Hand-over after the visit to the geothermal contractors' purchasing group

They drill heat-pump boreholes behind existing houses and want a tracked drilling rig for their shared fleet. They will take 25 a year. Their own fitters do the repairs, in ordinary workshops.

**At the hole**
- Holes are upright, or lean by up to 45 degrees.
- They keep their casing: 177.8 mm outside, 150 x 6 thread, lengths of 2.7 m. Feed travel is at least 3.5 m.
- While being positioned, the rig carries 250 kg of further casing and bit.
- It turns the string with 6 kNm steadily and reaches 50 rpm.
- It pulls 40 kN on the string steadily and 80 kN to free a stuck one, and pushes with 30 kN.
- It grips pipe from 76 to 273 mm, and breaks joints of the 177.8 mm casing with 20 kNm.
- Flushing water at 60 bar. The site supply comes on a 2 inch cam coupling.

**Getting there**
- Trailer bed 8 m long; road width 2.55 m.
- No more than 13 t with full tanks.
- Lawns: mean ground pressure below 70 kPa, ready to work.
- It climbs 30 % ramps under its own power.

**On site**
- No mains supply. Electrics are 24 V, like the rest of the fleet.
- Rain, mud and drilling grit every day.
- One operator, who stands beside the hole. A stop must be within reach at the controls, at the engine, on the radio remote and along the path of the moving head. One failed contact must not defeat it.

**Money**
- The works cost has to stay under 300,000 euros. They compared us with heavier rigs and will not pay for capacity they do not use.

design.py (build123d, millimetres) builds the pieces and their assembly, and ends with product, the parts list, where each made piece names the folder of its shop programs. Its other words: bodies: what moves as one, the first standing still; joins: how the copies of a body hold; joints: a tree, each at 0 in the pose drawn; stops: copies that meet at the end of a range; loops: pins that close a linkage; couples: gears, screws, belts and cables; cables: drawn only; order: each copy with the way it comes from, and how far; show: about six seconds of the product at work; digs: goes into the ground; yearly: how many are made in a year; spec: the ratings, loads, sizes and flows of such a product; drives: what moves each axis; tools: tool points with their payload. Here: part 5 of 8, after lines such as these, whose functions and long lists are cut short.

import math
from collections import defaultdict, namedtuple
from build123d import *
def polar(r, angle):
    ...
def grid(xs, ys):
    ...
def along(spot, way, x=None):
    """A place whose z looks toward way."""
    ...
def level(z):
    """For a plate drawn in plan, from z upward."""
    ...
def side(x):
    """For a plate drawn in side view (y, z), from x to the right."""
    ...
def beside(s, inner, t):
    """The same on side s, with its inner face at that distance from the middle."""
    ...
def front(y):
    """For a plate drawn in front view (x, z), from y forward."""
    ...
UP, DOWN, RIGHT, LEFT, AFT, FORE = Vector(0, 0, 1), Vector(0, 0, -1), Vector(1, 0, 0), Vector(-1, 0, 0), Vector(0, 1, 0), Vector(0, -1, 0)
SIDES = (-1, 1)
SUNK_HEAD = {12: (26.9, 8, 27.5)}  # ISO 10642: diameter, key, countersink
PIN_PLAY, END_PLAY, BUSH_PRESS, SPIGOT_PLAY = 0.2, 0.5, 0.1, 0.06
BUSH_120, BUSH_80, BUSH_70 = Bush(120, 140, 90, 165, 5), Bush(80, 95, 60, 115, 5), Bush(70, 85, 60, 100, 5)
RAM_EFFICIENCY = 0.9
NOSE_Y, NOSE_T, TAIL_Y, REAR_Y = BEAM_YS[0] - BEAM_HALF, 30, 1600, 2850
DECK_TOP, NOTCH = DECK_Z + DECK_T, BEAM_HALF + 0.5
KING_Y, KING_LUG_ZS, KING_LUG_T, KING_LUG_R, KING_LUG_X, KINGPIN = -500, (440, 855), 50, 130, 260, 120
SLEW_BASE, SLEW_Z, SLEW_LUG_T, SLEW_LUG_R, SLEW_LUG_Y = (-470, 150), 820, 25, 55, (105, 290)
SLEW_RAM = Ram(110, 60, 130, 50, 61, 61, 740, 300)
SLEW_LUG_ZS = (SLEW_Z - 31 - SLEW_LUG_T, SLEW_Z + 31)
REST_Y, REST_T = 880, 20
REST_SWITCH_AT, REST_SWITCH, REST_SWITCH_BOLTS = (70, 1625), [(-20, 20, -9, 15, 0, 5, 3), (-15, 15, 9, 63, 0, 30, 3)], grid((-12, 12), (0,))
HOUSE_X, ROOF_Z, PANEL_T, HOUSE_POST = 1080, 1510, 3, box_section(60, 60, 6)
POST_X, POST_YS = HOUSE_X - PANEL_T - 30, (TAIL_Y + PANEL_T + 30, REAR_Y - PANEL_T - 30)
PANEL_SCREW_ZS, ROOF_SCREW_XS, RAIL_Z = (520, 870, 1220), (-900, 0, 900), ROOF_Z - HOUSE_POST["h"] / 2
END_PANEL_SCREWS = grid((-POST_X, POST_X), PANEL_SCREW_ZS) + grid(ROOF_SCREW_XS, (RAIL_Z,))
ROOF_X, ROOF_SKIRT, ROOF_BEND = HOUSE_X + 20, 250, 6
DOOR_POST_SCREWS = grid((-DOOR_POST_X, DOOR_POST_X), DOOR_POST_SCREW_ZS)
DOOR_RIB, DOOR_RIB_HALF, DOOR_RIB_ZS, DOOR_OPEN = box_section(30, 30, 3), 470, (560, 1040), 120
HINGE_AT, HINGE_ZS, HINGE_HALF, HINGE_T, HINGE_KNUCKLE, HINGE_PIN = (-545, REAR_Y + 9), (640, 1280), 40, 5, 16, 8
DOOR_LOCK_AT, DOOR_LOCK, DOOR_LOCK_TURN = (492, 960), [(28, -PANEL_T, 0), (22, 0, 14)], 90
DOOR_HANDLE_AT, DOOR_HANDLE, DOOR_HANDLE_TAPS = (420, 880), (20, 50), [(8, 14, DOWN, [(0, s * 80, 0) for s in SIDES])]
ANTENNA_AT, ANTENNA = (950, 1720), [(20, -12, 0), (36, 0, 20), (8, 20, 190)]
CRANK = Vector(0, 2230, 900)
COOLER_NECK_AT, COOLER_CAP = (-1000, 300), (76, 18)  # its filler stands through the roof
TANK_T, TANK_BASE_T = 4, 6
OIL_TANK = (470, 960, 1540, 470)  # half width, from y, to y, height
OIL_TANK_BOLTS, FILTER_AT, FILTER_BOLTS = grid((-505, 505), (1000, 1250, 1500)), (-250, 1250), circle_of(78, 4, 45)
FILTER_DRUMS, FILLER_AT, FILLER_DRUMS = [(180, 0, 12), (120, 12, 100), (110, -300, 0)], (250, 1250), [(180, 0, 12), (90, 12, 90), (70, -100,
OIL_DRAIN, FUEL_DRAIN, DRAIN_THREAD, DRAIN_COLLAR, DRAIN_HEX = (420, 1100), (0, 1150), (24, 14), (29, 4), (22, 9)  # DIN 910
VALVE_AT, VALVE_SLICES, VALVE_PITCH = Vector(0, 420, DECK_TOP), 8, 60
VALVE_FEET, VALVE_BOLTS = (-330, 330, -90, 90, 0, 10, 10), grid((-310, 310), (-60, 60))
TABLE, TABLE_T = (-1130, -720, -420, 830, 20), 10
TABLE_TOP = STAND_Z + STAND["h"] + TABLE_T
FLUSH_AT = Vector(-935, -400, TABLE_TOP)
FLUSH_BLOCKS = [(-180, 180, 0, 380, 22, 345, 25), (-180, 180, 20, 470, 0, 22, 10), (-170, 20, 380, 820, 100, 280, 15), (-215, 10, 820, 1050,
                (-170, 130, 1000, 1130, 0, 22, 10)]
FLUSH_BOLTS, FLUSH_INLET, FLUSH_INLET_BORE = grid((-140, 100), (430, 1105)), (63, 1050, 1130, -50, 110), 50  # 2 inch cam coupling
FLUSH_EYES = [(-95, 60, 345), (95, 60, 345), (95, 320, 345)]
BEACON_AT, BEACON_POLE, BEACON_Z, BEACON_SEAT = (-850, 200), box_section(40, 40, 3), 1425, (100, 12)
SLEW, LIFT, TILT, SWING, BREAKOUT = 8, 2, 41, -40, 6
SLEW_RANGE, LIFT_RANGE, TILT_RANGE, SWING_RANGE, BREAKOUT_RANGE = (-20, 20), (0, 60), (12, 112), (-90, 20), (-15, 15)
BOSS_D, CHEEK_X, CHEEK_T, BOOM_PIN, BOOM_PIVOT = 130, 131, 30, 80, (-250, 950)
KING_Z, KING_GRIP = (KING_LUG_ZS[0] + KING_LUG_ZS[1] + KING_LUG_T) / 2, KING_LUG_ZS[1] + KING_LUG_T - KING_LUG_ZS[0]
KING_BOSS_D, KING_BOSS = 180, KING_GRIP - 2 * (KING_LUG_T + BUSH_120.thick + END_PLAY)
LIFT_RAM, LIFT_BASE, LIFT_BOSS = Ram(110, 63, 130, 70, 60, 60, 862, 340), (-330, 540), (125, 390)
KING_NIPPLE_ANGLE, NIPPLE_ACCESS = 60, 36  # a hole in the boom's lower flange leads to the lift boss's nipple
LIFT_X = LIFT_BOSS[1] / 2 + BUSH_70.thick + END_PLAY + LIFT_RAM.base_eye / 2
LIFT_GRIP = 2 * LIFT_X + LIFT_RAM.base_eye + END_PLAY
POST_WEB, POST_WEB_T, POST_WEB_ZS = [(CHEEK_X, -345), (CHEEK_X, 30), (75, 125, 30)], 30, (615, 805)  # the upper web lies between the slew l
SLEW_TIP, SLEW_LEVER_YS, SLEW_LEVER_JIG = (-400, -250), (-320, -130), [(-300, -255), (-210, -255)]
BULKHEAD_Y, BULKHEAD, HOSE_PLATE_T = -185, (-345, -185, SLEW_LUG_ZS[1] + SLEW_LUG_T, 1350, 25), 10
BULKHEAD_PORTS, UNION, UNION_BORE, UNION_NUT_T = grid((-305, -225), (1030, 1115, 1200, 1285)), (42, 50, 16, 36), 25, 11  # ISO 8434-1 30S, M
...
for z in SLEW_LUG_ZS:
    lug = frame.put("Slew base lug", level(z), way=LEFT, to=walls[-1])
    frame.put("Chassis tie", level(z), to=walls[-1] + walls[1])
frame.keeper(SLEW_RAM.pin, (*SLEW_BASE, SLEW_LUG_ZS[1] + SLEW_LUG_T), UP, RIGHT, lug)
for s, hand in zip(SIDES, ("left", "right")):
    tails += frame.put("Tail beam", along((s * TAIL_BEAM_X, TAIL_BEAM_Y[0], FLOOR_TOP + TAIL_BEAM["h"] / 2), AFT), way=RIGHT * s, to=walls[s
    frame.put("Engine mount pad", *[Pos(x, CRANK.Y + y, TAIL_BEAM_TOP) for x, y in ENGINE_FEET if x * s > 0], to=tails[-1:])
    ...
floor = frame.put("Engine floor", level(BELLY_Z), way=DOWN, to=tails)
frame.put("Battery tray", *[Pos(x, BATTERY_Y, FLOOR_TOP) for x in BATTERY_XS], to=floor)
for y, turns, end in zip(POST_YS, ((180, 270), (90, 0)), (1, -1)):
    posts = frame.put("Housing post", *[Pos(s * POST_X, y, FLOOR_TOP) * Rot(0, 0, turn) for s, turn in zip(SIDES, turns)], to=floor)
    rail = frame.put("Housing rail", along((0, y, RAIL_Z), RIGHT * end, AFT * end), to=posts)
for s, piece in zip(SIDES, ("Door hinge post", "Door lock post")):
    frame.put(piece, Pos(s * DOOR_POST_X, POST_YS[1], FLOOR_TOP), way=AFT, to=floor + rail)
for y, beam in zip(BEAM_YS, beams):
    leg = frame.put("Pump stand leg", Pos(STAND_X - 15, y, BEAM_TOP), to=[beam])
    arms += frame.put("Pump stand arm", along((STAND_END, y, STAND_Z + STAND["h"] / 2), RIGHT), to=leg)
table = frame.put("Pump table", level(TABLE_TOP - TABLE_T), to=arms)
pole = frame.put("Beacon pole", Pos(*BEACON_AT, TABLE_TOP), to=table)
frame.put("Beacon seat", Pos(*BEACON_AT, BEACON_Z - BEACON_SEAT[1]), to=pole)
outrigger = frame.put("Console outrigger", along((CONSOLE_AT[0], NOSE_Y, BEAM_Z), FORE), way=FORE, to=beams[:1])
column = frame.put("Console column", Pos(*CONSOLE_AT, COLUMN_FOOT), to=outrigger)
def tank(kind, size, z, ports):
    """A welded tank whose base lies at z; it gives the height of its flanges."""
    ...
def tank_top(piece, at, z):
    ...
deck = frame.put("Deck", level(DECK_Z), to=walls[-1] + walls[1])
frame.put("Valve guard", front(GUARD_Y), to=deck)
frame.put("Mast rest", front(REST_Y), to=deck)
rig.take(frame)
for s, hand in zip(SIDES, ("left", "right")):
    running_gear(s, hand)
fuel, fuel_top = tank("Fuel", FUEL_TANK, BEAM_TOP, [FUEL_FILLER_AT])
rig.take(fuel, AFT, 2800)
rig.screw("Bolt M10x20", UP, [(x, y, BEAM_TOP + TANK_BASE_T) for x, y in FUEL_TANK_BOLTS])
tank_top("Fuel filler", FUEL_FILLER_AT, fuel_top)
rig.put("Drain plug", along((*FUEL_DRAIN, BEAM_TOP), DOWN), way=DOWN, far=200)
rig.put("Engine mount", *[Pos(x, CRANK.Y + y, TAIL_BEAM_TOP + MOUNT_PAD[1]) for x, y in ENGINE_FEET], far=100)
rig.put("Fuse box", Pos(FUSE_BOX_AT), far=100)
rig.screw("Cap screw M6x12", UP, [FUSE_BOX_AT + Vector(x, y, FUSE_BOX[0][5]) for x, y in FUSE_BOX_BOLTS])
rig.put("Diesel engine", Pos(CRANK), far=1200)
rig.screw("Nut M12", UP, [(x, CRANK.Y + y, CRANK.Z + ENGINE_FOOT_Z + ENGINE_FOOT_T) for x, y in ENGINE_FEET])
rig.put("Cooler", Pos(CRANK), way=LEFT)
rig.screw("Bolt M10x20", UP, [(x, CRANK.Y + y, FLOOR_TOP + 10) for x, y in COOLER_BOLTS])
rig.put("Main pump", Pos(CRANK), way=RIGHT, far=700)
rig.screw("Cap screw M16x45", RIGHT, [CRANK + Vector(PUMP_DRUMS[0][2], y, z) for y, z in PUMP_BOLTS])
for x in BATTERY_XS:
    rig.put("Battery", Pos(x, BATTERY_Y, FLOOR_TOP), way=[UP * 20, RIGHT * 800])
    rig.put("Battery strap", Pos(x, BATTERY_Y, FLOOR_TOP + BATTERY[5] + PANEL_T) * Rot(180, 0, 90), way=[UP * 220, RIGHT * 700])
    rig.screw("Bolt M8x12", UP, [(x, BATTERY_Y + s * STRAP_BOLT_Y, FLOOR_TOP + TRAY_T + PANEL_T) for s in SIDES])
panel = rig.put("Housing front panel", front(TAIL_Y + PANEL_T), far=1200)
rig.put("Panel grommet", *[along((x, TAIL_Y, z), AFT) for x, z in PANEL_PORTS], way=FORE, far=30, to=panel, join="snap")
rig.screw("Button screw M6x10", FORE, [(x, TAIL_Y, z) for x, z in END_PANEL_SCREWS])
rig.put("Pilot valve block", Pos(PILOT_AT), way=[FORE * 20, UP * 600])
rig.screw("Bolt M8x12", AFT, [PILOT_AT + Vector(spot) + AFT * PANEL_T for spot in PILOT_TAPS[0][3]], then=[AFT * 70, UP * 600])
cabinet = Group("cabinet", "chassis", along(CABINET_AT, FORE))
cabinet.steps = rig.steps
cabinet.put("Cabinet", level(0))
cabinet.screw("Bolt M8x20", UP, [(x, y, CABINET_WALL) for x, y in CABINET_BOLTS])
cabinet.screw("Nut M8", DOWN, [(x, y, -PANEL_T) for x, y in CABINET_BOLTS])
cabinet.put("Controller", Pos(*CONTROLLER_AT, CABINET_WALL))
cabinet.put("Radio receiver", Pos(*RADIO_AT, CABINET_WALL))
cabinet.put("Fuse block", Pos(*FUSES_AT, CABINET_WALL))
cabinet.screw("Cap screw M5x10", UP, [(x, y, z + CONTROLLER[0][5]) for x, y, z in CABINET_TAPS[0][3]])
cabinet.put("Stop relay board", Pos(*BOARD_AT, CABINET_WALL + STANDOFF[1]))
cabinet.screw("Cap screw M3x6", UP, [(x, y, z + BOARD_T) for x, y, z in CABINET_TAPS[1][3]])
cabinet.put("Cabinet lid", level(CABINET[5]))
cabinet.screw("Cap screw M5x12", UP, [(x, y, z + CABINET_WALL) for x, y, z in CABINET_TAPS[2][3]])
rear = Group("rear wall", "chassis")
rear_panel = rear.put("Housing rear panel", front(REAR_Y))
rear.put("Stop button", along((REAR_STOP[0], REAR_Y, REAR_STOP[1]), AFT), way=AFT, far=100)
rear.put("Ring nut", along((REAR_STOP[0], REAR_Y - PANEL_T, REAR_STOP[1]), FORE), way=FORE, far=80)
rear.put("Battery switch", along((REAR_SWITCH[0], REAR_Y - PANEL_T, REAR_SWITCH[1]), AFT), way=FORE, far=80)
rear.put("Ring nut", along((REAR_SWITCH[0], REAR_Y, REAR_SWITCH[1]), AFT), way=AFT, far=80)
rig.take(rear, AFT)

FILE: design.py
rig.screw("Button screw M6x10", AFT, [(x, REAR_Y, z) for x, z in END_PANEL_SCREWS + DOOR_POST_SCREWS])
door, outside = Group("engine door", "engine door"), REAR_Y + PANEL_T
sheet = door.put("Engine door", front(outside))
door.put("Door rib", *[along((0, REAR_Y - DOOR_RIB["w"] / 2, z), RIGHT) for z in DOOR_RIB_ZS], way=FORE, to=sheet)
for z in HINGE_ZS:
    hinge = door.unit(("Door hinge base", Pos(*HINGE_AT, z), "chassis"), ("Door hinge leaf", Pos(*HINGE_AT, z)), way=AFT, far=100)
door.screw("Bolt M8x20", AFT, [(x, outside + HINGE_T, z) for x, z in hinge_bolts(1)])
door.screw("Nut M8", FORE, [(x, REAR_Y, z) for x, z in hinge_bolts(1)])
door.put("Door handle", along((DOOR_HANDLE_AT[0], outside, DOOR_HANDLE_AT[1]), AFT), way=AFT, far=100)
door.screw("Bolt M8x12", FORE, [(DOOR_HANDLE_AT[0], REAR_Y, DOOR_HANDLE_AT[1] + z) for _, z, _ in DOOR_HANDLE_TAPS[0][3]])
lock_place = along((DOOR_LOCK_AT[0], REAR_Y, DOOR_LOCK_AT[1]), AFT)
door_lock = door.unit(("Door lock", lock_place), ("Door lock cam", lock_place, "door lock"), way=FORE, far=60)
door.put("Ring nut", lock_place * level(PANEL_T), way=AFT, far=60)
rig.take(door, [LEFT * 22, AFT * 300])
rig.screw("Bolt M8x16", AFT, [(x, REAR_Y + HINGE_T, z) for x, z in hinge_bolts(0)])
rig.joint("engine door", "hinge", "chassis", "engine door", (*HINGE_AT, HINGE_ZS[0]), UP, [0, DOOR_OPEN], after={"door lock": DOOR_LOCK_TURN}, holds_by=door_lock[1:] + rear_panel)
rig.joint("door lock", "hinge", "engine door", "door lock", lock_place.position, AFT, [0, DOOR_LOCK_TURN], holds_by=door_lock)
stops += [{"joint": "engine door", "at": 0, "between": sheet + rear_panel}, {"joint": "engine door", "at": DOOR_OPEN, "between": hinge}]
stops += [{"joint": "door lock", "at": end, "between": door_lock} for end in (0, DOOR_LOCK_TURN)]
top = Group("roof", "chassis")
roof = top.put("Roof", Pos(0, (TAIL_Y + REAR_Y) / 2, ROOF_Z + PANEL_T) * Rot(180, 0, 0))
top.put("Panel grommet", Pos(COOLER_NECK_AT[0], CRANK.Y + COOLER_NECK_AT[1], ROOF_Z), far=30, to=roof, join="snap")
top.put("Antenna", Pos(*ANTENNA_AT, ROOF_Z + PANEL_T), far=30)
top.put("Gland nut", along((*ANTENNA_AT, ROOF_Z), DOWN), way=DOWN, far=30)
rig.take(top, far=600)
rig.screw("Button screw M6x10", UP, [(x, y, ROOF_Z + PANEL_T) for x, y in grid(ROOF_SCREW_XS, POST_YS)])
for s in SIDES:  # for service they drop out from under the roof's skirt
    rig.put("Louvre panel", beside(s, HOUSE_X - PANEL_T, PANEL_T), way=[RIGHT * (s * 8), DOWN * (ROOF_SKIRT + 10), RIGHT * (s * 300)])
    rig.screw("Button screw M6x10", RIGHT * s, [(s * HOUSE_X, y, z) for y, z in grid(POST_YS, PANEL_SCREW_ZS)])

oil, oil_top = tank("Oil", OIL_TANK, DECK_TOP, [FILTER_AT, FILLER_AT])
oil.put("Drain plug", along((*OIL_DRAIN, 0), DOWN), way=DOWN, far=30)
rig.take(oil)
rig.screw("Bolt M10x16", UP, [(x, y, DECK_TOP + TANK_BASE_T) for x, y in OIL_TANK_BOLTS])
tank_top("Return filter", FILTER_AT, oil_top)
tank_top("Oil filler", FILLER_AT, oil_top)
rig.put("Valve bank", Pos(VALVE_AT))
rig.screw("Bolt M10x20", UP, [VALVE_AT + Vector(x, y, VALVE_FEET[5]) for x, y in VALVE_BOLTS])
rig.put("Rest switch", along((REST_SWITCH_AT[0], REST_Y - REST_T, REST_SWITCH_AT[1]), FORE), way=FORE, far=100)
rig.screw("Cap screw M6x12", FORE, [(REST_SWITCH_AT[0] + x, REST_Y - REST_T - REST_SWITCH[0][5], REST_SWITCH_AT[1] + z) for x, z in REST_SWITCH_BOLTS])
rig.put("Flushing pump", Pos(FLUSH_AT))
for s in SIDES:
    rig.screw("Bolt M16x50", UP, [FLUSH_AT + Vector(x, y, FLUSH_BLOCKS[1][5]) for x, y in FLUSH_BOLTS if x * s > 0], then=[RIGHT * (s * 200)])
rig.screw("Nut M16", DOWN, [FLUSH_AT + Vector(x, y, -TABLE_T) for x, y in FLUSH_BOLTS])
rig.put("Table grommet", Pos(*BEACON_AT, TABLE_TOP - TABLE_T), way=DOWN, far=30, to=table, join="snap")
rig.put("Eye bolt", *[Pos(FLUSH_AT + Vector(spot)) for spot in FLUSH_EYES], far=100)
rig.unit(("Beacon base", Pos(*BEACON_AT, BEACON_Z)), ("Beacon dome", Pos(*BEACON_AT, BEACON_Z)), far=100)


def from_pose(limits, pose):
    return [limit - pose for limit in limits]


POST_FRAME = Pos(0, KING_Y, 0) * Rot(0, 0, SLEW)
BOOM_FRAME = POST_FRAME * Pos(0, *BOOM_PIVOT) * Rot(-LIFT, 0, 0)
TILT_FRAME = BOOM_FRAME * Pos(0, -BOOM_LENGTH, 0) * Rot(TILT, 0, 0)
CRADLE_FRAME = TILT_FRAME * Pos(0, SWING_Y, SWING_FACE) * Rot(0, 0, SWING)

post = Group("slew post", "slew post", POST_FRAME)
king_place, lift_place = level(KING_Z) * Rot(0, 0, KING_NIPPLE_ANGLE), along((0, *LIFT_BASE), RIGHT, DOWN)
boss = post.put("King boss", king_place)
webs = [post.put("Post web", level(z), way=way, to=boss)[0] for z, way in zip(POST_WEB_ZS, (DOWN, UP))]
cheeks = [post.put("Post cheek", beside(s, CHEEK_X, CHEEK_T), way=RIGHT * s, to=webs)[0] for s in SIDES]
post.put("Post breast plate", front(POST_WEB[0][1]), way=FORE, to=webs + cheeks)
lift_boss = post.put("Lift boss", lift_place, way=RIGHT, to=cheeks)
levers = [post.put("Slew lever", level(z), way=LEFT, to=cheeks[:1])[0] for z in SLEW_LUG_ZS]
post.put("Hose bulkhead", front(BULKHEAD_Y), to=levers[1:])
post.keeper(SLEW_RAM.pin, (*SLEW_TIP, SLEW_LUG_ZS[1] + SLEW_LUG_T), UP, RIGHT, levers[1:])
post.keeper(BOOM_PIN, (CHEEK_X + CHEEK_T, *BOOM_PIVOT), RIGHT, DOWN, cheeks[1:])
post.bushes("Bush 120", boss, (0, 0, KING_Z), UP, KING_BOSS)
post.bushes("Bush 70", lift_boss, (0, *LIFT_BASE), RIGHT, LIFT_BOSS[1])
post.nipple(king_place, KING_BOSS_D)
post.nipple(lift_place, LIFT_BOSS[0])
post.put("Bulkhead union", *[along((x, BULKHEAD_Y - HOSE_PLATE_T, z), FORE) for x, z in BULKHEAD_PORTS], way=FORE, far=100)
post.put("Union nut", *[along((x, BULKHEAD_Y, z), AFT) for x, z in BULKHEAD_PORTS], way=AFT, far=60)
rig.joint("boom slew", "hinge", "chassis", "slew post", (0, KING_Y, KING_Z), UP, from_pose(SLEW_RANGE, SLEW))
slew_tip, slew_grip = post.point((*SLEW_TIP, SLEW_Z)), SLEW_LUG_ZS[1] + SLEW_LUG_T - SLEW_LUG_ZS[0]
by = rig.ram("Slew cylinder", "slew", SLEW_RAM, (*SLEW_BASE, SLEW_Z), slew_tip, DOWN, "chassis", "slew post", FORE, 1200)
rig.pin("Slew pin", SLEW_RAM.pin, slew_grip, (*SLEW_BASE, SLEW_Z), UP, flat=RIGHT)
rig.take(post, post.way(FORE))
rig.pin("Kingpin", KINGPIN, KING_GRIP, (0, KING_Y, KING_Z), UP, flat=AFT)
rig.pin("Slew pin", SLEW_RAM.pin, slew_grip, slew_tip, UP, "slew post", post.way(RIGHT))
ram_drive("boom slew", by, pull(SLEW_RAM), (0.35, 0.46), 3)

boom = Group("boom", "boom", BOOM_FRAME)
sides = boom.put("Boom side", beside(-1, BOOM_X, BOOM_SIDE_T))
flanges = boom.put("Boom flange", level(BOOM_FLANGE_Z), way=RIGHT, to=sides) + boom.put("Boom lower flange", level(-BOOM_FLANGE_Z - BOOM_FLANGE_T), way=RIGHT, to=sides)
sides += boom.put("Boom side", beside(1, BOOM_X, BOOM_SIDE_T), way=RIGHT, to=flanges)
for y, way in ((-BOOM_DIAPHRAGM_Y, AFT), (BOOM_DIAPHRAGM_Y + BOOM_FLANGE_T - BOOM_LENGTH, FORE)):
    boom.put("Boom diaphragm", front(y), way=way, to=sides + flanges)  # fillet welded on four edges, before the bosses go in
boss_places, lift_place = [along((0, 0, 0), RIGHT, AFT), along((0, -BOOM_LENGTH, 0), RIGHT, FORE)], along((0, *LIFT_TIP), RIGHT, DOWN)
bosses = boom.put("Boom boss", *boss_places, way=RIGHT, to=sides)
lift_boss = boom.put("Lift boss", lift_place, way=RIGHT, to=sides)
for s, plate in zip(SIDES, sides):
    lug = boom.put("Lug boss 70", along((s * BOOM_X, *TILT_BASE), RIGHT * s), way=RIGHT * s, to=[plate])
boom.keeper(TILT_RAM.pin, (TILT_BASE_GRIP / 2, *TILT_BASE), RIGHT, FORE, lug)
boom_collar = boom.hanger((-BOOM_X - BOOM_SIDE_T, BOOM_HANGER_Y, 0), LEFT, sides[:1])
for place, boss in zip(boss_places, bosses):
    boom.bushes("Bush 80", [boss], place.position, RIGHT, BOOM_BOSS)
    boom.nipple(place, BOSS_D)
boom.nipple(lift_place, LIFT_BOSS[0])
boom.bushes("Bush 70", lift_boss, (0, *LIFT_TIP), RIGHT, LIFT_BOSS[1])
rig.take(boom, UP)
post.steps = boom.steps = rig.steps
post.pin("Boom pin", BOOM_PIN, 2 * (CHEEK_X + CHEEK_T), (0, *BOOM_PIVOT), RIGHT, flat=DOWN)
post.joint("boom lift", "hinge", "slew post", "boom", (0, *BOOM_PIVOT), LEFT, from_pose(LIFT_RANGE, LIFT))
for s, hand in zip(SIDES, ("left", "right")):
    by = post.ram("Lift cylinder", f"{hand} lift", LIFT_RAM, (s * LIFT_X, *LIFT_BASE), boom.point((s * LIFT_X, *LIFT_TIP)), LEFT, "slew post", "boom", [RIGHT * (s * 250), FORE * 1600])

post.pin("Lift pin", LIFT_RAM.pin, LIFT_GRIP, (0, *LIFT_BASE), LEFT)
boom.pin("Lift pin", LIFT_RAM.pin, LIFT_GRIP, (0, *LIFT_TIP), LEFT)
ram_drive("boom lift", by, 2 * push(LIFT_RAM), (0.4, 0.4), 3)

tilt = Group("tilt head", "tilt head", TILT_FRAME)
plate = tilt.put("Tilt head plate", level(HEAD_PLATE_Z))
hub_foot = SWING_FACE - THRUST_T - SWING_HUB[2]
hub = tilt.put("Swing hub", Pos(0, SWING_Y, hub_foot), way=DOWN, to=plate)
beam = tilt.put("Tilt head beam", level(HEAD_BEAM_Z), way=DOWN, to=plate)
cheeks = tilt.put("Tilt cheek", *[beside(s, CHEEK_X, CHEEK_T) for s in SIDES], way=DOWN, to=plate + beam)
boss = tilt.put("Swing boss", Pos(*SWING_TIP, HEAD_BEAM_Z), to=plate + beam)
tilt.keeper(BOOM_PIN, (CHEEK_X + CHEEK_T, 0, 0), RIGHT, UP, cheeks[1:])
tilt.keeper(TILT_RAM.pin, (-CHEEK_X - CHEEK_T, *TILT_TIP), LEFT, FORE, cheeks[:1])
tilt.keeper(SWING_RAM.pin, (*SWING_TIP, HEAD_BEAM_Z), DOWN, LEFT, boss)
tilt.put("Swing bush", along((0, SWING_Y, hub_foot), DOWN), way=DOWN, to=hub, join="press")
tilt.put("Swing thrust disc", Pos(0, SWING_Y, SWING_FACE - THRUST_T))

cradle = Group("mast cradle", "cradle", CRADLE_FRAME)
disc = cradle.put("Swing disc", level(0))
cradle.put("Trunnion", level(TRUNNION_END), to=disc)
box = cradle.put("Cradle box", along((0, CRADLE_YS[0], CRADLE_MID), AFT), to=disc)
cradle.put("Cradle end plate", level(CRADLE_MID) * front(CRADLE_YS[0]), way=FORE, to=box)
cradle.put("Cradle saddle", *[Pos(0, y, CRADLE_TOP) for y in SADDLE_YS], to=box)
cradle.put("Cradle diaphragm", level(CRADLE_MID) * front(DIAPHRAGM_Y + DIAPHRAGM_T / 2), way=AFT, to=box)
eye_half = SWING_RAM.base_eye / 2 + END_PLAY
lugs = [cradle.put("Swing base lug", level(z), way=RIGHT, to=box)[0] for z in (SWING_Z - eye_half - SWING_LUG_T, SWING_Z + eye_half)]
cradle.keeper(SWING_RAM.pin, (*SWING_BASE, SWING_Z + eye_half + SWING_LUG_T), UP, LEFT, lugs[1:])
head_plate = cradle.put("Cradle head plate", level(CRADLE_MID) * front(CRADLE_YS[1] + CRADLE_END_T), way=AFT, to=box + lugs)
cradle_collars = [cradle.hanger((-CRADLE_BOX["w"] / 2, y, CRADLE_MID), LEFT, box) for y in CRADLE_HANGER_YS]
cradle_collars.append(cradle.hanger((TOP_HANGER[0], CRADLE_YS[1] + CRADLE_END_T + HOSE_PLATE_T, TOP_HANGER[1]), RIGHT, head_plate))
bank = Group("mast valve bank", "cradle", CRADLE_FRAME * along(MAST_VALVE_AT, LEFT, UP))
bank.steps = cradle.steps
bank.put("Mast valve bank", level(0))
bank.screw("Bolt M10x20", UP, [(x, y, MAST_VALVE[0][5]) for x, y in MAST_VALVE_BOLTS])
bank.put("Feed relief block", level(0), far=100)
bank.screw("Bolt M8x60", UP, [(x, y, FEED_RELIEF[5]) for x, y, _ in FEED_RELIEF_TAPS[0][3]])
tilt.take(cradle)
cradle.steps = tilt.steps
cradle.put("Trunnion shim", level(TRUNNION_CAP_Z), way=DOWN)
cradle.put("Trunnion cap", level(TRUNNION_CAP_Z - TRUNNION_CAP[1]), way=DOWN)
cradle.put("Grease nipple", along((*TRUNNION_NIPPLE, TRUNNION_END), DOWN), way=DOWN, far=50)
cradle.screw("Bolt M20x55", DOWN, [(x, y, TRUNNION_CAP_Z - TRUNNION_CAP[1]) for x, y in TRUNNION_BOLTS])
cradle.joint("mast swing", "hinge", "tilt head", "cradle", (0, 0, -SWING_HUB[2] / 2), UP, from_pose(SWING_RANGE, SWING))
swing_tip = Vector(*SWING_TIP, SWING_FACE + SWING_Z)
by = cradle.ram("Swing cylinder", "swing", SWING_RAM, (*SWING_BASE, SWING_Z), tilt.point(swing_tip), DOWN, "cradle", "tilt head", RIGHT)
cradle.pin("Swing base pin", SWING_RAM.pin, SWING_RAM.base_eye + 2 * (END_PLAY + SWING_LUG_T), (*SWING_BASE, SWING_Z), UP, flat=LEFT)
grip = SWING_BOSS[2] + END_PLAY + SWING_RAM.rod_eye
tilt.pin("Swing rod pin", SWING_RAM.pin, grip, (*SWING_TIP, HEAD_BEAM_Z + (grip + END_PLAY) / 2), DOWN, flat=LEFT)
ram_drive("mast swing", by, push(SWING_RAM), (0.255, 0.41), 2)
rig.take(tilt, tilt.way(UP))
tilt.steps = cradle.steps = rig.steps
tilt.pin("Boom pin", BOOM_PIN, 2 * (CHEEK_X + CHEEK_T), (0, 0, 0), RIGHT, flat=UP)
tilt.joint("mast tilt", "hinge", "boom", "tilt head", (0, 0, 0), RIGHT, from_pose(TILT_RANGE, TILT))
by = boom.ram("Tilt cylinder", "tilt", TILT_RAM, (0, *TILT_BASE), tilt.point((0, *TILT_TIP)), RIGHT, "boom", "tilt head", [AFT * 250, UP * 500, LEFT * 1200])
boom.pin("Tilt base pin", TILT_RAM.pin, TILT_BASE_GRIP, (0, *TILT_BASE), RIGHT, flat=FORE)
tilt.pin("Tilt rod pin", TILT_RAM.pin, 2 * (CHEEK_X + CHEEK_T), (0, *TILT_TIP), LEFT, flat=FORE)
ram_drive("mast tilt", by, push(TILT_RAM), (0.208, 0.38), 3)


def guide_block(group, s, y, z, way, pieces):
    """Leaves of a guide block on side s, stacked from the face z toward way: "base" is the pad under the bar, "rest" all that follows."""
    stack = [("Wear pad", PAD_T), ("Guide spacer", BAR["h"]), ("Guide shim", SHIM_T), ("Wear pad", PAD_T), ("Guide retainer", RETAINER["h"])]
    for k, (piece, t) in enumerate(stack):
        middle, z = z + way.Z * t / 2, z + way.Z * t
        if (k == 0) == (pieces == "base"):
            turn = Pos(s * GUIDE_BOLT_X, y, middle) * Rot(0, 0, 90 - 90 * s)
            if piece == "Guide spacer":
                group.put("Side pad", turn * along((SIDE_NOTCH[1] - SPACER["w"] / 2, 0, 0), LEFT), way=RIGHT * s, far=200)
            lie = Pos(-PAD_SHIFT * (k == 4), 0, 0) * along((0, 0, 0), AFT) if k in (1, 4) else level(-t / 2)
            group.unit(*[(leaf, turn * lie) for leaf in [piece] + ["Pad insert"] * (piece == "Wear pad")], way=RIGHT * s, far=200)


MAST_FRAME = CRADLE_FRAME * Pos(0, -MAST_PIVOT_Y, MAST_RISE)
mast = Group("mast", "mast", MAST_FRAME)
box = mast.put("Mast box", along((0, MAIN_BOX[0], BOX_MID), AFT))
cheeks = mast.put("Return wheel cheek", *[beside(s, MAST_X - MAST_CHEEK_T, MAST_CHEEK_T) for s in SIDES], way=FORE, to=box)
mast_foot = Group("mast foot", "mast", MAST_FRAME)
foot = mast_foot.put("Mast foot box", along((0, FOOT_BOX[0], BOX_MID), AFT), to=cheeks)
for y in BRACKET_YS:
    mast_foot.put("Mast diaphragm", level(BOX_MID) * front(y + MAST_DIAPHRAGM_T / 2), way=AFT, to=foot)
mast.take(mast_foot, FORE, 600)
mast.put("Mast top cheek", *[beside(s, MAST_X - MAST_CHEEK_T, MAST_CHEEK_T) for s in SIDES], way=AFT, to=box)
mast.put("Chain rail", *[along((x, MAIN_BOX[0], BOX_TOP + CHAIN_RAIL["h"] / 2), AFT) for x in CHAIN_ROWS], to=box)
lugs = mast.put("Slide lug", *[beside(s, SLIDE_RAM.rod_eye / 2 + END_PLAY, SLIDE_LUG_T) for s in SIDES], way=DOWN, to=foot)
for y in BRACKET_YS:
    mast.put("Breakout bracket", front(y + BRACKET_T / 2), way=RIGHT, to=foot)
mast.put("Clamp valve arm", front(BLOCK_AT.Y + COVER_T), way=RIGHT, to=foot)
arm = mast.put("Hook arm", front(HOOK_Y + HOOK_T), way=LEFT, to=foot)
mast.put("Tool hook", front(HOOK_Y), way=FORE, to=arm)
for s, cheek, lug in zip(SIDES, cheeks, lugs):
    mast.put("Take-up lug", Pos(s * (MAST_X + TAKE_UP_T / 2), TAKE_UP_LUG_Y, FEED_Z), way=RIGHT * s, to=[cheek])
    mast.put("Mast skid", along((s * SKID_X, SKID_YS[0], BOX_LOW - SKID["h"] / 2), AFT), way=DOWN, to=box)
    guide = mast.put("Feed guide", along((s * BAR_X, BED_BAR_END, BOX_TOP + BAR["h"] / 2), AFT), to=box + [cheek])
    ends = [along((s * BAR_X, y + run + u * FEED_STOP["w"] / 2, GUIDE_TOP + FEED_STOP["h"] / 2), RIGHT) for y, run, u in zip(CARRIAGE_YS, FEED_RANGE, SIDES)]
    feed_stops = mast.put("Feed stop", *ends, to=guide)
    mast.put("Clamp bed bar", along((s * BAR_X, 0, BOX_TOP + BAR["h"] / 2), AFT, RIGHT * s), to=foot + [cheek])
    mast.put("Slide guide", along((s * BAR_X, 0, BOX_LOW - BAR["h"] / 2), AFT), way=DOWN, to=box + foot + [cheek, lug])
    for y, beam in zip(TRIP_YS, (foot, box, box)):
        mast.put("Trip wire arm", along((0, y - TRIP_ARM_T * (s < 0), 0), FORE * s, RIGHT * s), way=RIGHT * s, to=beam)
mast.put("Mast foot plate", front(FOOT_BOX[0]), way=FORE, to=foot)
mast.keeper(SLIDE_RAM.pin, (-SLIDE_GRIP / 2, SLIDE_PIN_Y, SLIDE_Z), LEFT, UP, lugs[:1])

for s in SIDES:
    mast.put("Return wheel spacer", along((s * (RETURN_HUB + END_PLAY) / 2, RETURN_Y, FEED_Z), RIGHT * s), way=[RIGHT * (-s * RETURN_HUB / 2), UP * 400])
wheel = mast.put("Return wheel", along((0, RETURN_Y, FEED_Z), RIGHT), body="return wheel")
for s in SIDES:
    mast.put("Take-up block", Pos(0, RETURN_Y, FEED_Z) * beside(s, MAST_X, TAKE_UP_T), way=RIGHT * s, far=100)
mast.pin("Return wheel pin", RETURN_PIN, 2 * (MAST_X + TAKE_UP_T), (0, RETURN_Y, FEED_Z), LEFT)
for s, hand in zip(SIDES, ("left", "right")):
    jack = Group(f"{hand} take-up screw", "mast", MAST_FRAME * Pos(s * (MAST_X + TAKE_UP_T / 2), 0, FEED_Z) * Rot(0, 30, 0))
    jack.screw(f"Bolt M20x{TAKE_UP_BOLT}", AFT, [(0, RETURN_Y + TAKE_UP[1] + TAKE_UP_BOLT, 0)])
    jack.put("Nut M20", along((0, TAKE_UP_LUG_Y + TAKE_UP_LUG["h"] / 2, 0), AFT), way=FORE, far=80)
    mast.take(jack, AFT, 60)
sprocket = mast.put("Feed sprocket", along((0, FEED_Y, FEED_Z), LEFT, UP), way=AFT, body="feed sprocket")
flange = along((-MAST_X, FEED_Y, FEED_Z), LEFT)
feed_drive = mast.unit(("Feed gearbox", flange), ("Feed shaft", along(flange.position, LEFT, UP), "feed sprocket"), way=LEFT)
mast.screw("Cap screw M16x40", LEFT, [(-MAST_X - FEED_GEARBOX[1][2], FEED_Y + y, FEED_Z + z) for y, z in FEED_BOLTS], then=[LEFT * 700])
bearing = Group("feed bearing", "mast", MAST_FRAME * along((MAST_X, FEED_Y, FEED_Z), RIGHT))
housing = bearing.put("Feed bearing housing", level(0))
bearing.put("Bush 70", along((0, 0, BUSH_70.thick - MAST_CHEEK_T), DOWN), way=DOWN, far=100, to=housing, join="press")
bearing.put("Depth encoder", level(FEED_HOUSING[2][1]), far=100)
bearing.nipple(level(0), FEED_HOUSING[2][0], FEED_NIPPLE_Z)
bearing.screw("Cap screw M5x12", UP, [(x, y, FEED_HOUSING[2][1] + ENCODER[0][2]) for x, y in ENCODER_TAPS])
mast.take(bearing, RIGHT, 300)
mast.screw("Cap screw M16x40", RIGHT, [(MAST_X + FEED_HOUSING[1][1], FEED_Y + y, FEED_Z + z) for y, z in FEED_BOLTS])
feed_chain = mast.copy("Feed chain", side(0))
mast.steps.append({"put": [feed_chain], "in_place": "threaded"})  # shut with a connecting link
mast.put("Inclinometer", along(INCLINOMETER_AT, RIGHT), way=RIGHT, far=100)
mast.screw("Cap screw M6x12", RIGHT, [Vector(INCLINOMETER_AT) + Vector(INCLINOMETER[0][5], y, 0) for y, _ in INCLINOMETER_BOLTS])
mast.put("Hose clip", *[along((0, y, BOX_LOW), DOWN, LEFT) for y in CLIP_YS], way=DOWN, far=100)
mast.screw("Bolt M8x60", DOWN, [(x, y, BOX_LOW - CLIP[5]) for y in CLIP_YS for x, _ in CLIP_BOLTS])
for s in SIDES:
    x, z = s * TRIP_AT[0], TRIP_AT[1]
    mast.put("Trip switch", along((x, TRIP_YS[0], z), AFT, RIGHT * s), way=AFT, far=100)
    mast.screw("Bolt M8x20", FORE, [(x + u, TRIP_YS[0] - TRIP_ARM_T, z) for u, _, _ in TRIP_TAPS[0][3]])
    mast.put("Trip wire anchor", along((x, TRIP_YS[2] - TRIP_ARM_T, z), FORE), way=FORE, far=100)
    mast.screw("Nut M10", AFT, [(x, TRIP_YS[2], z)])
mast.put("Clamp valve", Pos(BLOCK_AT), way=RIGHT)
mast.screw("Bolt M10x25", AFT, [BLOCK_AT + Vector(spot) + AFT * COVER_T for spot in BLOCK_TAPS[0][3]])
mast.joint("feed sprocket", "hinge", "mast", "feed sprocket", (0, FEED_Y, FEED_Z), RIGHT)
mast.joint("return wheel", "hinge", "mast", "return wheel", (0, RETURN_Y, FEED_Z), RIGHT)
couples.append({"follows": "return wheel", "drive": "feed sprocket", "between": wheel + sprocket, "belt": feed_chain})

slide_end = CRADLE_YS[0] - CRADLE_END_T - SLIDE_FLANGE_T
slide_place = along((0, slide_end + ram_stations(SLIDE_RAM)[3], CRADLE_MID), UP, FORE)
slide_out = slide_end + ram_stations(SLIDE_RAM)[3] - SLIDE_RAM.closed - (SLIDE_PIN_Y - MAST_PIVOT_Y)
by = cradle.unit(("Slide cylinder barrel", slide_place), ("Slide cylinder rod", slide_place * Pos(slide_out, 0, 0), "mast"), way=[FORE * 1150, UP * 800])
cradle.screw("Bolt M20x50", FORE, [(x, slide_end, CRADLE_MID + z) for x, z in SLIDE_FLANGE_BOLTS])
for s, y in grid(SIDES, SADDLE_YS):
    guide_block(cradle, s, y, CRADLE_TOP + SADDLE_T, UP, "base")
rig.take(mast, mast.way(UP))
mast.steps = rig.steps
for s, y in grid(SIDES, SADDLE_YS):
    guide_block(cradle, s, y, CRADLE_TOP + SADDLE_T, UP, "rest")
    cradle.screw("Bolt M16x100", DOWN, [(s * GUIDE_BOLT_X, y + v, CRADLE_TOP) for v in GUIDE_BOLT_YS], then=[DOWN * 180, RIGHT * (s * 1500)] if y > 0 else [DOWN * 150])
mast.pin("Slide load pin", SLIDE_RAM.pin, SLIDE_GRIP, (0, SLIDE_PIN_Y, SLIDE_Z), LEFT, flat=UP)
mast.joint("mast slide", "slide", "cradle", "mast", (0, MAST_PIVOT_Y, BOX_LOW), AFT, [slide_out - SLIDE_RAM.stroke, slide_out])
stops += [{"joint": "mast slide", "at": end, "between": by} for end in joints[-1]["range"]]
drive("mast slide", by, RAM_EFFICIENCY * pull(SLIDE_RAM), push(SLIDE_RAM), 100)


def clamp_tier(tier, plate, base):
    """Welds one tier's housing, about the middle of its depth."""
    plates = tier.put(plate, front(-CLAMP_GAP / 2), to=base)
    inside = []
    for s in SIDES:
        turn, low = Rot(0, 0, 90 - 90 * s), JAW_HALF + END_PLAY
        guides = tier.put("Jaw guide", turn * level(low), turn * level(-low - JAW_GUIDE_T), way=AFT, to=plates)
        (x1, z1), (x0, z0) = WING[-2:]
        slope = Vector(s * (x1 - x0), 0, z1 - z0).normalized()
        inside += guides + tier.put("Clamp rib", turn * side(JAW_GUIDE[1]), way=AFT, to=plates + guides)
        inside += tier.put("Wing cover", along((s * x0, 0, z0), slope.cross(AFT * s), slope) * level(-COVER_T), way=AFT, to=plates)
    plates += tier.put(plate, front(CLAMP_GAP / 2 + CLAMP_T), way=AFT, to=inside + base)
    for s, face in zip(SIDES, plates):
        if not base:
            tier.put("Breakout yoke", front((s * (CLAMP_GAP - YOKE_T) + YOKE_T) / 2), way=DOWN, to=[face])
            tier.put("Breakout boss", along((BREAKOUT_TIP[0], s * TIER_DEPTH / 2, BREAKOUT_TIP[1]), FORE * s), way=AFT * s, far=120, to=[face])
        tier.put("Lug boss 60", *[along((u * WING_PIN_X, s * TIER_DEPTH / 2, 0), AFT * s) for u in SIDES], way=AFT * s, far=100, to=[face])

def clamp_cylinders(tier, name):
    units = {}
    for s, hand in zip(SIDES, ("left", "right")):
        body, place = f"{name} {hand} jaw", Rot(0, 0, 90 - 90 * s) * Pos(WING_PIN_X, 0, 0) * Rot(0, 0, 180)
        units[body] = tier.unit(("Jaw cylinder barrel", place), ("Jaw cylinder rod", place * Pos(JAW_OPEN - JAW_POSE, 0, 0), body), way=RIGHT * s)
        tier.pin("Wing pin", WING_PIN, TIER_DEPTH + 2 * LUG_BOSS_60[2], (s * WING_PIN_X, 0, 0), AFT)
    return units


def clamp_jaws(tier, units):
    for s, (body, by) in zip(SIDES, units.items()):
        jaw = Group(body, body, tier.frame * Rot(0, 0, 90 - 90 * s) * Pos(JAW_POSE, 0, 0))
        block = jaw.put("Jaw block", side(DIE_BACK))
        slides = [jaw.put("Jaw slide", level(z), way=way, to=block)[0] for z, way in ((JAW_HALF - JAW_TAIL_T, UP), (-JAW_HALF, DOWN))]
        jaw.put("Jaw cheek", *[front(u * (JAW_BLOCK_Y - JAW_TAIL_T / 2) + JAW_TAIL_T / 2) for u in SIDES], way=RIGHT, to=block + slides)
        jaw.put("Jaw die", *[front(y + DIE_W / 2) for y in DIE_YS], way=LEFT)
        jaw.screw("Cap screw M12x65", RIGHT, [(DIE_BACK + NOSE_BLOCK_T, y, z) for y, z in grid(DIE_YS, (-DIE_SCREW_Z, DIE_SCREW_Z))])
        tier.take(jaw, [RIGHT * (-s * (JAW_POSE + DIE_BACK + JAW_TAIL - THROAT + 8)), UP * 500])
        jaw.steps = tier.steps
        jaw.screw("Cap screw M20x80", LEFT, [(DIE_BACK, 0, 0)], then=[LEFT * 60, UP * 500])
        jaw.joint(body, "slide", tier.body, body, (0, 0, 0), LEFT, [JAW_POSE - JAW_OPEN, JAW_POSE - JAW_OPEN + JAW_RAM.stroke])
        stops.extend({"joint": body, "at": end, "between": by} for end in joints[-1]["range"])
        drive(body, by, RAM_EFFICIENCY * push(JAW_RAM), push(JAW_RAM), 50)


upper_y, lower_y = TIER_YS[1] + TIER_DEPTH / 2, TIER_YS[0] + TIER_DEPTH / 2
upper = Group("breakout clamp", "breakout clamp", MAST_FRAME * Pos(0, upper_y, 0) * Rot(0, BREAKOUT, 0))
clamp_tier(upper, "Breakout plate", [])
clamp_jaws(upper, clamp_cylinders(upper, "upper"))
for s in SIDES:
    upper.put("Breakout ring", along((0, s * TIER_DEPTH / 2, 0), AFT * s, LEFT * s), way=AFT * s, far=100)
    head, _, sunk = SUNK_HEAD[12]
    upper.screw("Sunk screw M12x40", AFT * s, [(x, s * (TIER_DEPTH / 2 + TURN_RING_T - (sunk - head) / 2), z) for x, z in TURN_RING_BOLTS])
    saddle = Group("breakout saddle", "mast", MAST_FRAME * along((0, upper_y + s * (TURN_SADDLE_Y + TURN_SADDLE_T / 2), 0), FORE * s, RIGHT * s))
    saddle.steps = upper.steps
    saddle.put("Breakout saddle", level(0), way=DOWN, far=100)
    for u in SIDES:
        saddle.put("Grease nipple", along((u * SADDLE_NIPPLE[0], *SADDLE_NIPPLE[1:]), RIGHT * u), way=RIGHT * u, far=20)
mast.put("Breakout bed", level(GUIDE_TOP))
mast.screw("Bolt M20x50", UP, [(x, y, BED_TOP) for x, y in grid((-BED_BOLT_X, BED_BOLT_X), BED_BOLT_YS[1])])
mast.take(upper)
upper.steps = rig.steps
for u in SIDES:
    mast.screw("Bolt M20x55", DOWN, [(u * SADDLE_BOLT_X, upper_y + s * TURN_SADDLE_Y, GUIDE_TOP) for s in SIDES], then=[RIGHT * (u * 1500)])
upper.joint("breakout", "hinge", "mast", "breakout clamp", (0, 0, 0), AFT, from_pose(BREAKOUT_RANGE, BREAKOUT))
base_pin, rod_pin = (BREAKOUT_BASE[0], upper_y, BREAKOUT_BASE[1]), (BREAKOUT_TIP[0], 0, BREAKOUT_TIP[1])
by = mast.ram("Breakout cylinder", "breakout", BREAKOUT_RAM, base_pin, upper.point(rod_pin), FORE, "mast", "breakout clamp", Vector(1, 0, -0.6))
mast.pin("Breakout base pin", BREAKOUT_RAM.pin, BREAKOUT_RAM.base_eye + 2 * (END_PLAY + BRACKET_T), base_pin, AFT)
upper.pin("Breakout rod pin", BREAKOUT_RAM.pin, TIER_DEPTH, rod_pin, AFT)
ram_drive("breakout", by, pull(BREAKOUT_RAM), (0.425, 0.425), 10)  # it pulls to undo a right-hand thread

lower = Group("holding clamp", "mast", MAST_FRAME * Pos(0, lower_y, 0))
clamp_tier(lower, "Clamp plate", lower.put("Clamp bed", Pos(0, -lower_y, GUIDE_TOP)))
lower.put("Clamp tie", *[along((s * TIE_AT[0], -CLAMP_GAP / 2, TIE_AT[1]), AFT) for s in SIDES])
for s in SIDES:
    lower.screw("Bolt M20x55", AFT * s, [(u * TIE_AT[0], s * TIER_DEPTH / 2, TIE_AT[1]) for u in SIDES])
lower.put("Throat guard", front(-TIER_DEPTH / 2), way=FORE)
lower.screw("Bolt M16x50", FORE, [(x, -TIER_DEPTH / 2 - GUARD_RING_T, z) for x, z in GUARD_RING_BOLTS])
units = clamp_cylinders(lower, "lower")
mast.take(lower)
lower.steps = rig.steps
mast.screw("Bolt M20x50", UP, [(x, y, BED_TOP) for x, y in grid((-BED_BOLT_X, BED_BOLT_X), BED_BOLT_YS[0])])
clamp_jaws(lower, units)

for y, name in zip(RACK_YS, ("lower rod cradle", "upper rod cradle")):
    rack = Group(f"{name} post", "mast", MAST_FRAME * Pos(0, y, 0))
    foot = rack.put("Rod post foot", side(RACK_X))
    plates = rack.put("Rod post side", front(-RACK_GAP), front(RACK_GAP + RACK_T), way=LEFT, to=foot)
    (x0, z0), (x1, z1) = RACK_BACK
    slope = Vector(x1 - x0, 0, z1 - z0).normalized()
    rack.put("Rod post web", along((x0, 0, z0), AFT.cross(slope), slope), way=LEFT, to=plates)
    rack.put("Rod post head", front(RACK_GAP), far=200, to=plates)
    rack.put("Grease nipple", Pos(RACK_PIVOT[0], 0, RACK_HEAD[1][1]), far=40)
    bed_of_rod, inner = Group(name, name, rack.frame), RACK_GAP + RACK_T + 1
    arms = bed_of_rod.put("Rod cradle arm", front(inner + ARM_T))
    start = Vector(ROD_CENTRE[0], 0, ROD_CENTRE[1]) + Vector(polar(1, LINER_ARC[0] + 8)[0], 0, polar(1, LINER_ARC[0] + 8)[1]) * (ARM_BAND[0] + 1 + LINER_T)
    liner = bed_of_rod.put("Rod cradle liner", Pos(start) * Rot(0, 270 - LINER_ARC[0] - 8, 0), way=FORE, to=arms)
    bed_of_rod.put("Rod cradle spacer", along((ARM_TIE[0], inner, ARM_TIE[1]), FORE), way=FORE, to=arms)
    bed_of_rod.put("Rod cradle arm", front(-inner), way=FORE, to=liner)
    bed_of_rod.screw("Bolt M12x30", FORE, [(ARM_TIE[0], -inner - ARM_T, ARM_TIE[1])])
    stays = bed_of_rod.put("Rod claw stay", *[along((x, inner + ARM_T, z), AFT) for x, z in CLAW_BOLTS], way=AFT, to=arms)
    bed_of_rod.put("Rod claw", front(inner + ARM_T + CLAW_POST[1] + CLAW_T), way=AFT, to=stays)
    rack.take(bed_of_rod, RIGHT, 500)
    pivot = (RACK_PIVOT[0], 0, RACK_PIVOT[1])
    rack.pin("Rod cradle pin", RACK_PIN, RACK_PIVOT_GRIP, pivot, AFT)
    rack.joint(name, "hinge", "mast", name, pivot, FORE, list(RACK_RANGE))
    base_pin, rod_pin = Vector(RACK_BASE[0], RACK_RAM_Y, RACK_BASE[1]), Vector(RACK_TIP[0], RACK_RAM_Y, RACK_TIP[1])
    by = rack.ram("Rod cradle cylinder", name, RACK_RAM, base_pin, rack.point(rod_pin), FORE, "mast", name, FORE, 200)
    for spot, eye, body in ((base_pin, RACK_RAM.base_eye, "mast"), (rod_pin, RACK_RAM.rod_eye, name)):
        rack.pin("Rod cradle cylinder pin", RACK_RAM.pin, RACK_GRIP, spot + AFT * ((RACK_GRIP - eye - END_PLAY) / 2), FORE, body)
    ram_drive(name, by, push(RACK_RAM), (0.14, 0.17), 10)
    mast.take(rack, LEFT)
    mast.screw("Bolt M10x20", LEFT, [(RACK_X, y + v, z) for v, z in RACK_BOLTS])


carriage = Group("carriage", "carriage", MAST_FRAME)
plate = carriage.put("Carriage plate", level(CARRIAGE_Z))
anchor = carriage.put("Chain anchor", along((0, ANCHOR_Y, CARRIAGE_TOP), DOWN, AFT), way=DOWN, to=plate)
sides = carriage.put("Head side plate", *[beside(s, HEAD_X, HEAD_SIDE_T) for s in SIDES], to=plate)
carriage.put("Carriage apron", front(CARRIAGE_YS[0] + APRON_T + 8), to=plate + sides)
upright = carriage.put("Panel post", Pos(PANEL_POST_X, PANEL_Y + PANEL_POST["h"] / 2, PANEL_POST_Z[0]), way=RIGHT, to=sides[1:])
carriage.put("Valve panel", front(PANEL_Y), way=FORE, far=100, to=upright)
carriage.screw("Bolt M10x16", FORE, [(PANEL_POST_X, PANEL_Y - VALVE_PANEL_T, z) for z in PANEL_BOLT_ZS])
arm = carriage.put("Hose arm", along((HEAD_X + HEAD_SIDE_T, HOSE_ARM_Y, HOSE_ARM_Z), RIGHT), way=RIGHT, to=sides[1:])
ring_place = level(HOSE_ARM_Z + HOSE_ARM["h"] / 2)
head_collar = carriage.collar(ring_place * Pos(*HOSE_RING_AT), carriage.put("Hose ring", ring_place, way=RIGHT, to=arm))
mast.take(carriage)
carriage.steps = rig.steps
for s, y in grid(SIDES, CARRIAGE_GUIDE_YS):
    for leaves in ("base", "rest"):
        guide_block(carriage, s, y, CARRIAGE_Z, DOWN, leaves)
carriage.screw("Bolt M16x100", UP, [(s * GUIDE_BOLT_X, y + v, CARRIAGE_TOP) for s, y in grid(SIDES, CARRIAGE_GUIDE_YS) for v in GUIDE_BOLT_YS])
carriage.joint("feed", "slide", "mast", "carriage", (0, ANCHOR_Y, GUIDE_TOP), AFT, list(FEED_RANGE))

couples.append({"follows": "feed sprocket", "drive": "feed", "ratio": -360 / (FEED_TEETH * CHAIN_PITCH), "between": sprocket + anchor, "belt": feed_chain})
stops += [{"joint": "feed", "at": end, "between": plate + [block]} for end, block in zip(FEED_RANGE, feed_stops)]
drive("feed", feed_drive, 60000, 100000, 600)  # it pulls 60 kN steadily and 100 kN at 280 bar, within the relief block's stages; on a casing's thread the controller feeds 6 mm a turn, at 5 kN

# the head is built about the middle of its case, with z toward the bit
head = Group("rotary head", "carriage", MAST_FRAME * front(CASE_Y))
back = head.put("Gear case back", level(-CASE_GAP / 2 - CASE_T))
case = head.put("Gear case wall", level(-CASE_GAP / 2), to=back)
head.put("Case dowel", *[Pos(x, z, CASE_GAP / 2 - DOWEL[1] / 2) for x, z in COVER_DOWELS], far=100, to=case, join="press")


def bearing_carrier(way):
    g = Group(f"bearing carrier {'front' if way.Z > 0 else 'rear'}", "carriage", head.frame * along(way * (CASE_GAP / 2), way))
    carrier = g.put("Bearing carrier", level(0))
    g.put("Spindle seal", level(SEAL_Z), way=DOWN, far=100, to=carrier, join="press")
    g.put("Carrier shim", level(CASE_T), way=DOWN, far=60)
    g.put("Carrier O-ring", level(CARRIER_GROOVE[1] + CARRIER_GROOVE[2] / 2), way=DOWN, far=40, to=carrier, join="snap")  # stretched into its groove
    g.put("Carrier plug" if way.Z > 0 else "Lube nozzle", Pos(*NOZZLE_AT, CARRIER_SEAT + CARRIER_FLANGE[1]), far=40)
    head.take(g, way, 300)
    head.screw("Cap screw M16x50", way, [Vector(x, z, 0) + way * (CASE_GAP / 2 + CARRIER_SEAT + CARRIER_FLANGE[1]) for x, z in CARRIER_BOLTS])


bearing_carrier(DOWN)
shaft = Group("spindle", "spindle", head.frame * Rot(0, 0, LOBE_ANGLE) * Rot(180, 0, 0))
spindle = shaft.put("Spindle", level(0))
shaft.put("Wheel key", along((WHEEL_SEAT / 2 - WHEEL_KEY[3], 0, 0), RIGHT), way=RIGHT, far=60)
wheel = shaft.put("Spindle wheel", level(-GEAR_W / 2), far=300, to=spindle, join="press")  # shrunk on at 150 C
shaft.put("Wheel spacer", level(GEAR_W / 2), far=300)
for way in (UP, DOWN):
    place = along(way * (CASE_GAP / 2), way)
    cone, _ = shaft.unit(("Bearing cone", place), ("Bearing cup", place, "carriage"), way=way, far=200)
    joins.append([cone, spindle[0], "press"])
head.take(shaft, UP, 500)
idler = Group("idler", "carriage", head.frame * Pos(*IDLER_AT) * Rot(0, 0, LOBE_ANGLE))
pin = idler.put("Idler pin", level(0))
for way in (UP, DOWN):
    idler.put("Idler bearing", along((0, 0, 0), way), way=way, far=100, to=pin, join="press")
middle = idler.put("Idler gear", level(-GEAR_W / 2), far=200, body="idler gear")
for way in (UP, DOWN):
    idler.put("Idler washer", along(way * (GEAR_W / 2 + IDLER_SIDE_PLAY), way), way=way, far=80, to=pin, join="press")
    idler.put("Idler O-ring", along(way * (IDLER_GROOVE[1] + IDLER_GROOVE[2] / 2), way), way=way, far=40)
head.take(idler, UP, 300)
motor = Group("rotation drive", "carriage", head.frame * Pos(*PINION_AT))
motor.steps, turn = head.steps, Rot(0, 0, LOBE_ANGLE)
pinion = motor.put("Pinion", turn * level(-GEAR_W / 2), far=300, body="pinion")
for way in (UP, DOWN):  # they take the tooth force, and the motor's shaft only the torque
    place = along(way * (GEAR_W / 2 + PINION_HUB[0][1]), way)
    inner, _ = motor.unit(("Pinion bearing inner ring", place, "pinion"), ("Pinion bearing outer ring", place), way=way, far=100)
    joins.append([inner, pinion[0], "press"])
flange = along((0, 0, -CASE_GAP / 2 - CASE_T), DOWN)
by = motor.unit(("Rotation motor", flange * Rot(0, 0, -2 * LOBE_ANGLE)), ("Rotation motor shaft", turn * flange, "pinion"), way=DOWN, far=400)
head.screw("Cap screw M16x45", DOWN, [(PINION_AT[0] + x, PINION_AT[1] + z, -CASE_GAP / 2 - CASE_T - MOTOR[1][2]) for x, z in MOTOR_BOLTS], then=[DOWN * 350])
head.put("Gear case cover", level(CASE_GAP / 2))
head.screw("Cap screw M12x55", UP, [(x, z, CASE_GAP / 2 + CASE_T) for x, z in COVER_SCREWS])
for piece, way, spots in (("Oil plug", UP, CASE_JIG), ("Oil plug", DOWN, CASE_JIG[1:]), ("Overflow union", DOWN, CASE_JIG[:1]), ("Speed pick-up", DOWN, [PICK_UP_AT])):
    head.put(piece, *[along(Vector(spot) + way * (CASE_GAP / 2 + CASE_T), way) for spot in spots], way=way, far=80)
bearing_carrier(UP)
head.put("Junction box", level(-CASE_GAP / 2 - CASE_T), way=DOWN, far=150)
head.screw("Bolt M8x20", DOWN, [(x, z, JUNCTION_BOX[0][4] - CASE_GAP / 2 - CASE_T) for x, z in JUNCTION_BOLTS])
shaft.steps, mouth = head.steps, NOSE_AT - BELL[1]
shaft.put("Drive bell", level(mouth), way=DOWN, far=200)
shaft.put("Saver adaptor", level(mouth - ADAPTOR[1]), way=DOWN, far=200)
for row in (ADAPTOR_LOCKS, SPINDLE_LOCKS):  # the dogs lock both threads, so that reversing opens only the casing's joint
    for way in lock_ways(row):
        shaft.put("Lock screw", along(way * (NOSE_THREAD[0] / 2) + UP * (mouth + row[0]), way), way=way, far=BELL[0] / 2)
head.joint("rotation", "hinge", "carriage", "spindle", (0, 0, 0), UP)
head.joint("idler gear", "hinge", "carriage", "idler gear", (*IDLER_AT, 0), UP)
head.joint("pinion", "hinge", "carriage", "pinion", (*PINION_AT, 0), UP)
couples.append({"follows": "idler gear", "drive": "rotation", "ratio": -WHEEL_TEETH / IDLER_TEETH, "between": middle + wheel})
couples.append({"follows": "pinion", "drive": "idler gear", "ratio": -IDLER_TEETH / PINION_TEETH, "between": pinion + middle})
drive("rotation", by, 6900, 7700, 390, brake=False)
carriage.take(head)
for s in SIDES:
    carriage.screw("Bolt M20x50", RIGHT * s, [(s * (HEAD_X + HEAD_SIDE_T), CASE_BOLT_Y, z) for z in CASE_BOLT_ZS])
carriage.put("Swivel buffer", *[Pos(x, BUFFER_Y, CARRIAGE_TOP) for x in SWIVEL_BOLTS], way=[UP * 40, AFT * 600])
swivel = Group("swivel", "spindle", shaft.frame * level(TAIL_AT))
swivel.unit(("Swivel stem", level(0)), ("Swivel body", swivel.frame.inverse() * MAST_FRAME * along((0, SWIVEL_Y, 0), AFT), "carriage"))
swivel.put("Swivel O-ring", level((TAIL_LENGTH + SWIVEL_SOCKET + SWIVEL_GROOVE[2]) / 2), way=DOWN, far=80)
carriage.take(swivel, [AFT * 80, UP * 900])
swivel.steps = rig.steps
for way in lock_ways(SWIVEL_LOCKS):
    swivel.put("Swivel lock screw", along(way * (TAIL_THREAD[0] / 2) + UP * SWIVEL_LOCKS[0], way), way=[way * 40, UP * 600])
carriage.screw("Bolt M10x25", UP, [(x, BUFFER_Y, CARRIAGE_TOP + BUFFER[1] + SWIVEL_FOOT_T) for x in SWIVEL_BOLTS], then=[AFT * 600])
vessel = Group("expansion tank", "carriage", MAST_FRAME * along((EXPANSION_AT[0], PANEL_Y + PANEL_POST["h"], EXPANSION_AT[1]), AFT))
vessel.steps = rig.steps
vessel.put("Expansion tank", level(0), far=100)
vessel.screw("Bolt M8x16", UP, [(x, y, EXPANSION_FOOT[5]) for x, y in EXPANSION_BOLTS])
carriage.put("Head valve block", Pos(HEAD_VALVE_AT), way=AFT)
carriage.screw("Bolt M10x25", FORE, [HEAD_VALVE_AT + Vector(spot) + FORE * VALVE_PANEL_T for spot in HEAD_VALVE_TAPS[1][3]])
carriage.put("Quick coupling", *[along(HEAD_VALVE_AT + Vector(spot), FORE) for spot in HEAD_VALVE_TAPS[0][3]], way=FORE, far=60)
carriage.put("Valve hood", along((0, PANEL_Y - VALVE_PANEL_T - HOOD_T, 0), AFT, LEFT))
carriage.screw("Button screw M8x12", FORE, [(x, PANEL_Y - VALVE_PANEL_T - HOOD_T, z) for x, z in HOOD_SCREWS])
lamp = along((LAMP_AT[0], PANEL_Y - VALVE_PANEL_T, LAMP_AT[1]), FORE)
carriage.unit(("Head lamp", lamp), ("Head lamp glass", lamp), way=FORE, far=100)

string, y = Group("casing", "spindle", MAST_FRAME), CASE_Y + NOSE_AT - BELL[1] - ADAPTOR[1]
end = string.put("Casing box end", along((0, y - BOX_END[1], 0), AFT))
y -= BOX_END[1] + CASING_LENGTH
tube = string.put("Casing tube", along((0, y, 0), AFT), way=FORE, to=end)  # both ends are friction welded
string.put("Casing pin end", along((0, y - PIN_END[1], 0), AFT), way=FORE, to=tube)
y -= PIN_END[1] + SHOE[1]
shoe = string.put("Casing shoe", along((0, y, 0), AFT), way=FORE)
bit = string.put("Pilot bit", along((0, y, 0), AFT), way=FORE)
BIT_TIP = string.point((0, y + PILOT_BIT[0][1], 0))
carriage.take(string, [FORE * 80, UP * 900])

console = Group("console", "console", Pos(*CONSOLE_AT, 0) * Rot(0, 0, CONSOLE_ANGLE))
disc = console.put("Console stop disc", level(COLUMN_TOP))
hub_place = level(COLUMN_TOP + STOP_DISC[1]) * Rot(0, 0, 180)
hub = console.put("Console hub", hub_place, to=disc)
saddle = console.put("Console arm saddle", level(CONSOLE_ZS[1] - CONSOLE_ARM["h"]), way=RIGHT, to=hub)
arm = console.put("Console arm", along((ARM_START, 0, CONSOLE_ZS[1] - CONSOLE_ARM["h"] / 2), RIGHT), way=RIGHT, to=saddle)
cap = console.put("Console arm cap", along((ARM_END, 0, CONSOLE_ZS[1] - CONSOLE_ARM["h"] / 2), RIGHT), way=RIGHT, to=arm)
console.put("Console grip", Pos(ARM_END + ARM_CAP_T, 0, CONSOLE_ZS[1] - (CONSOLE_ARM["h"] + GRIP_T) / 2), way=RIGHT, to=cap)
console.put("Desk pad", *[Pos(x, 0, CONSOLE_ZS[1]) for x in DESK_BOLT_XS], to=arm)
tray = console.put("Console tray", level(CONSOLE_ZS[0]), way=DOWN, to=arm)
for y, way in ((CONSOLE_T - CONSOLE_Y, FORE), (CONSOLE_Y, AFT)):
    console.put("Console tray face", level(CONSOLE_ZS[0]) * front(y), way=way, to=tray)
console.nipple(hub_place, HUB[0], HUB[2] / 2)
console.put("Cable gland", along((*CONSOLE_INLET, CONSOLE_ZS[0]), DOWN), way=DOWN, far=30)
console.put("Gland nut", Pos(*CONSOLE_INLET, CONSOLE_ZS[0] + CONSOLE_T), far=30)


def clinch_nuts(group, sheets, z):
    """For the latches, inside the front and the rear sheet."""
    for way, sheet in zip((AFT, FORE), sheets):
        spots = [Vector(x, 0, z) - way * (CONSOLE_Y - CONSOLE_T) for x in (LATCH_X, sum(CONSOLE_XS) - LATCH_X)]
        group.put("Clinch nut", *[along(spot, way) for spot in spots], way=way, far=20, to=[sheet], join="press")


desk = Group("console desk", "console", console.frame)
plate = desk.put("Console desk", level(DESK_TOP - CONSOLE_T))
middle = Pos(sum(CONSOLE_XS) / 2, 0, (DESK_TOP + CONSOLE_ZS[2]) / 2)
bands = [desk.put("Console band", middle * Rot(0, 0, turn) * along((0, -CONSOLE_Y, 0), AFT), to=plate)[0] for turn in (0, 180)]
feet = desk.put("Rail foot", *[Pos(x, -CONSOLE_Y, RAIL_FOOT_Z) for x in RAIL_XS], way=FORE, to=bands[:1])
desk.put("Console rail", Pos(RAIL_XS[0], RAIL_Y, RAIL_FOOT_Z + RAIL_FOOT[4]), to=feet)
clinch_nuts(desk, bands, LATCH_ZS[0])
for s in SIDES:
    seats = [middle.position + Vector(s * (middle.position.X - x), s * CONSOLE_Y, z - middle.position.Z) for x, z in BAND_SCREWS]
    desk.screw("Button screw M5x10", AFT * s, seats)
    desk.screw("Nut M5", FORE * s, [seat + FORE * (s * CONSOLE_T) for seat in seats])
desk.put("Panel grommet", Pos(*DESK_PORT, DESK_TOP - CONSOLE_T), far=30, to=plate, join="snap")
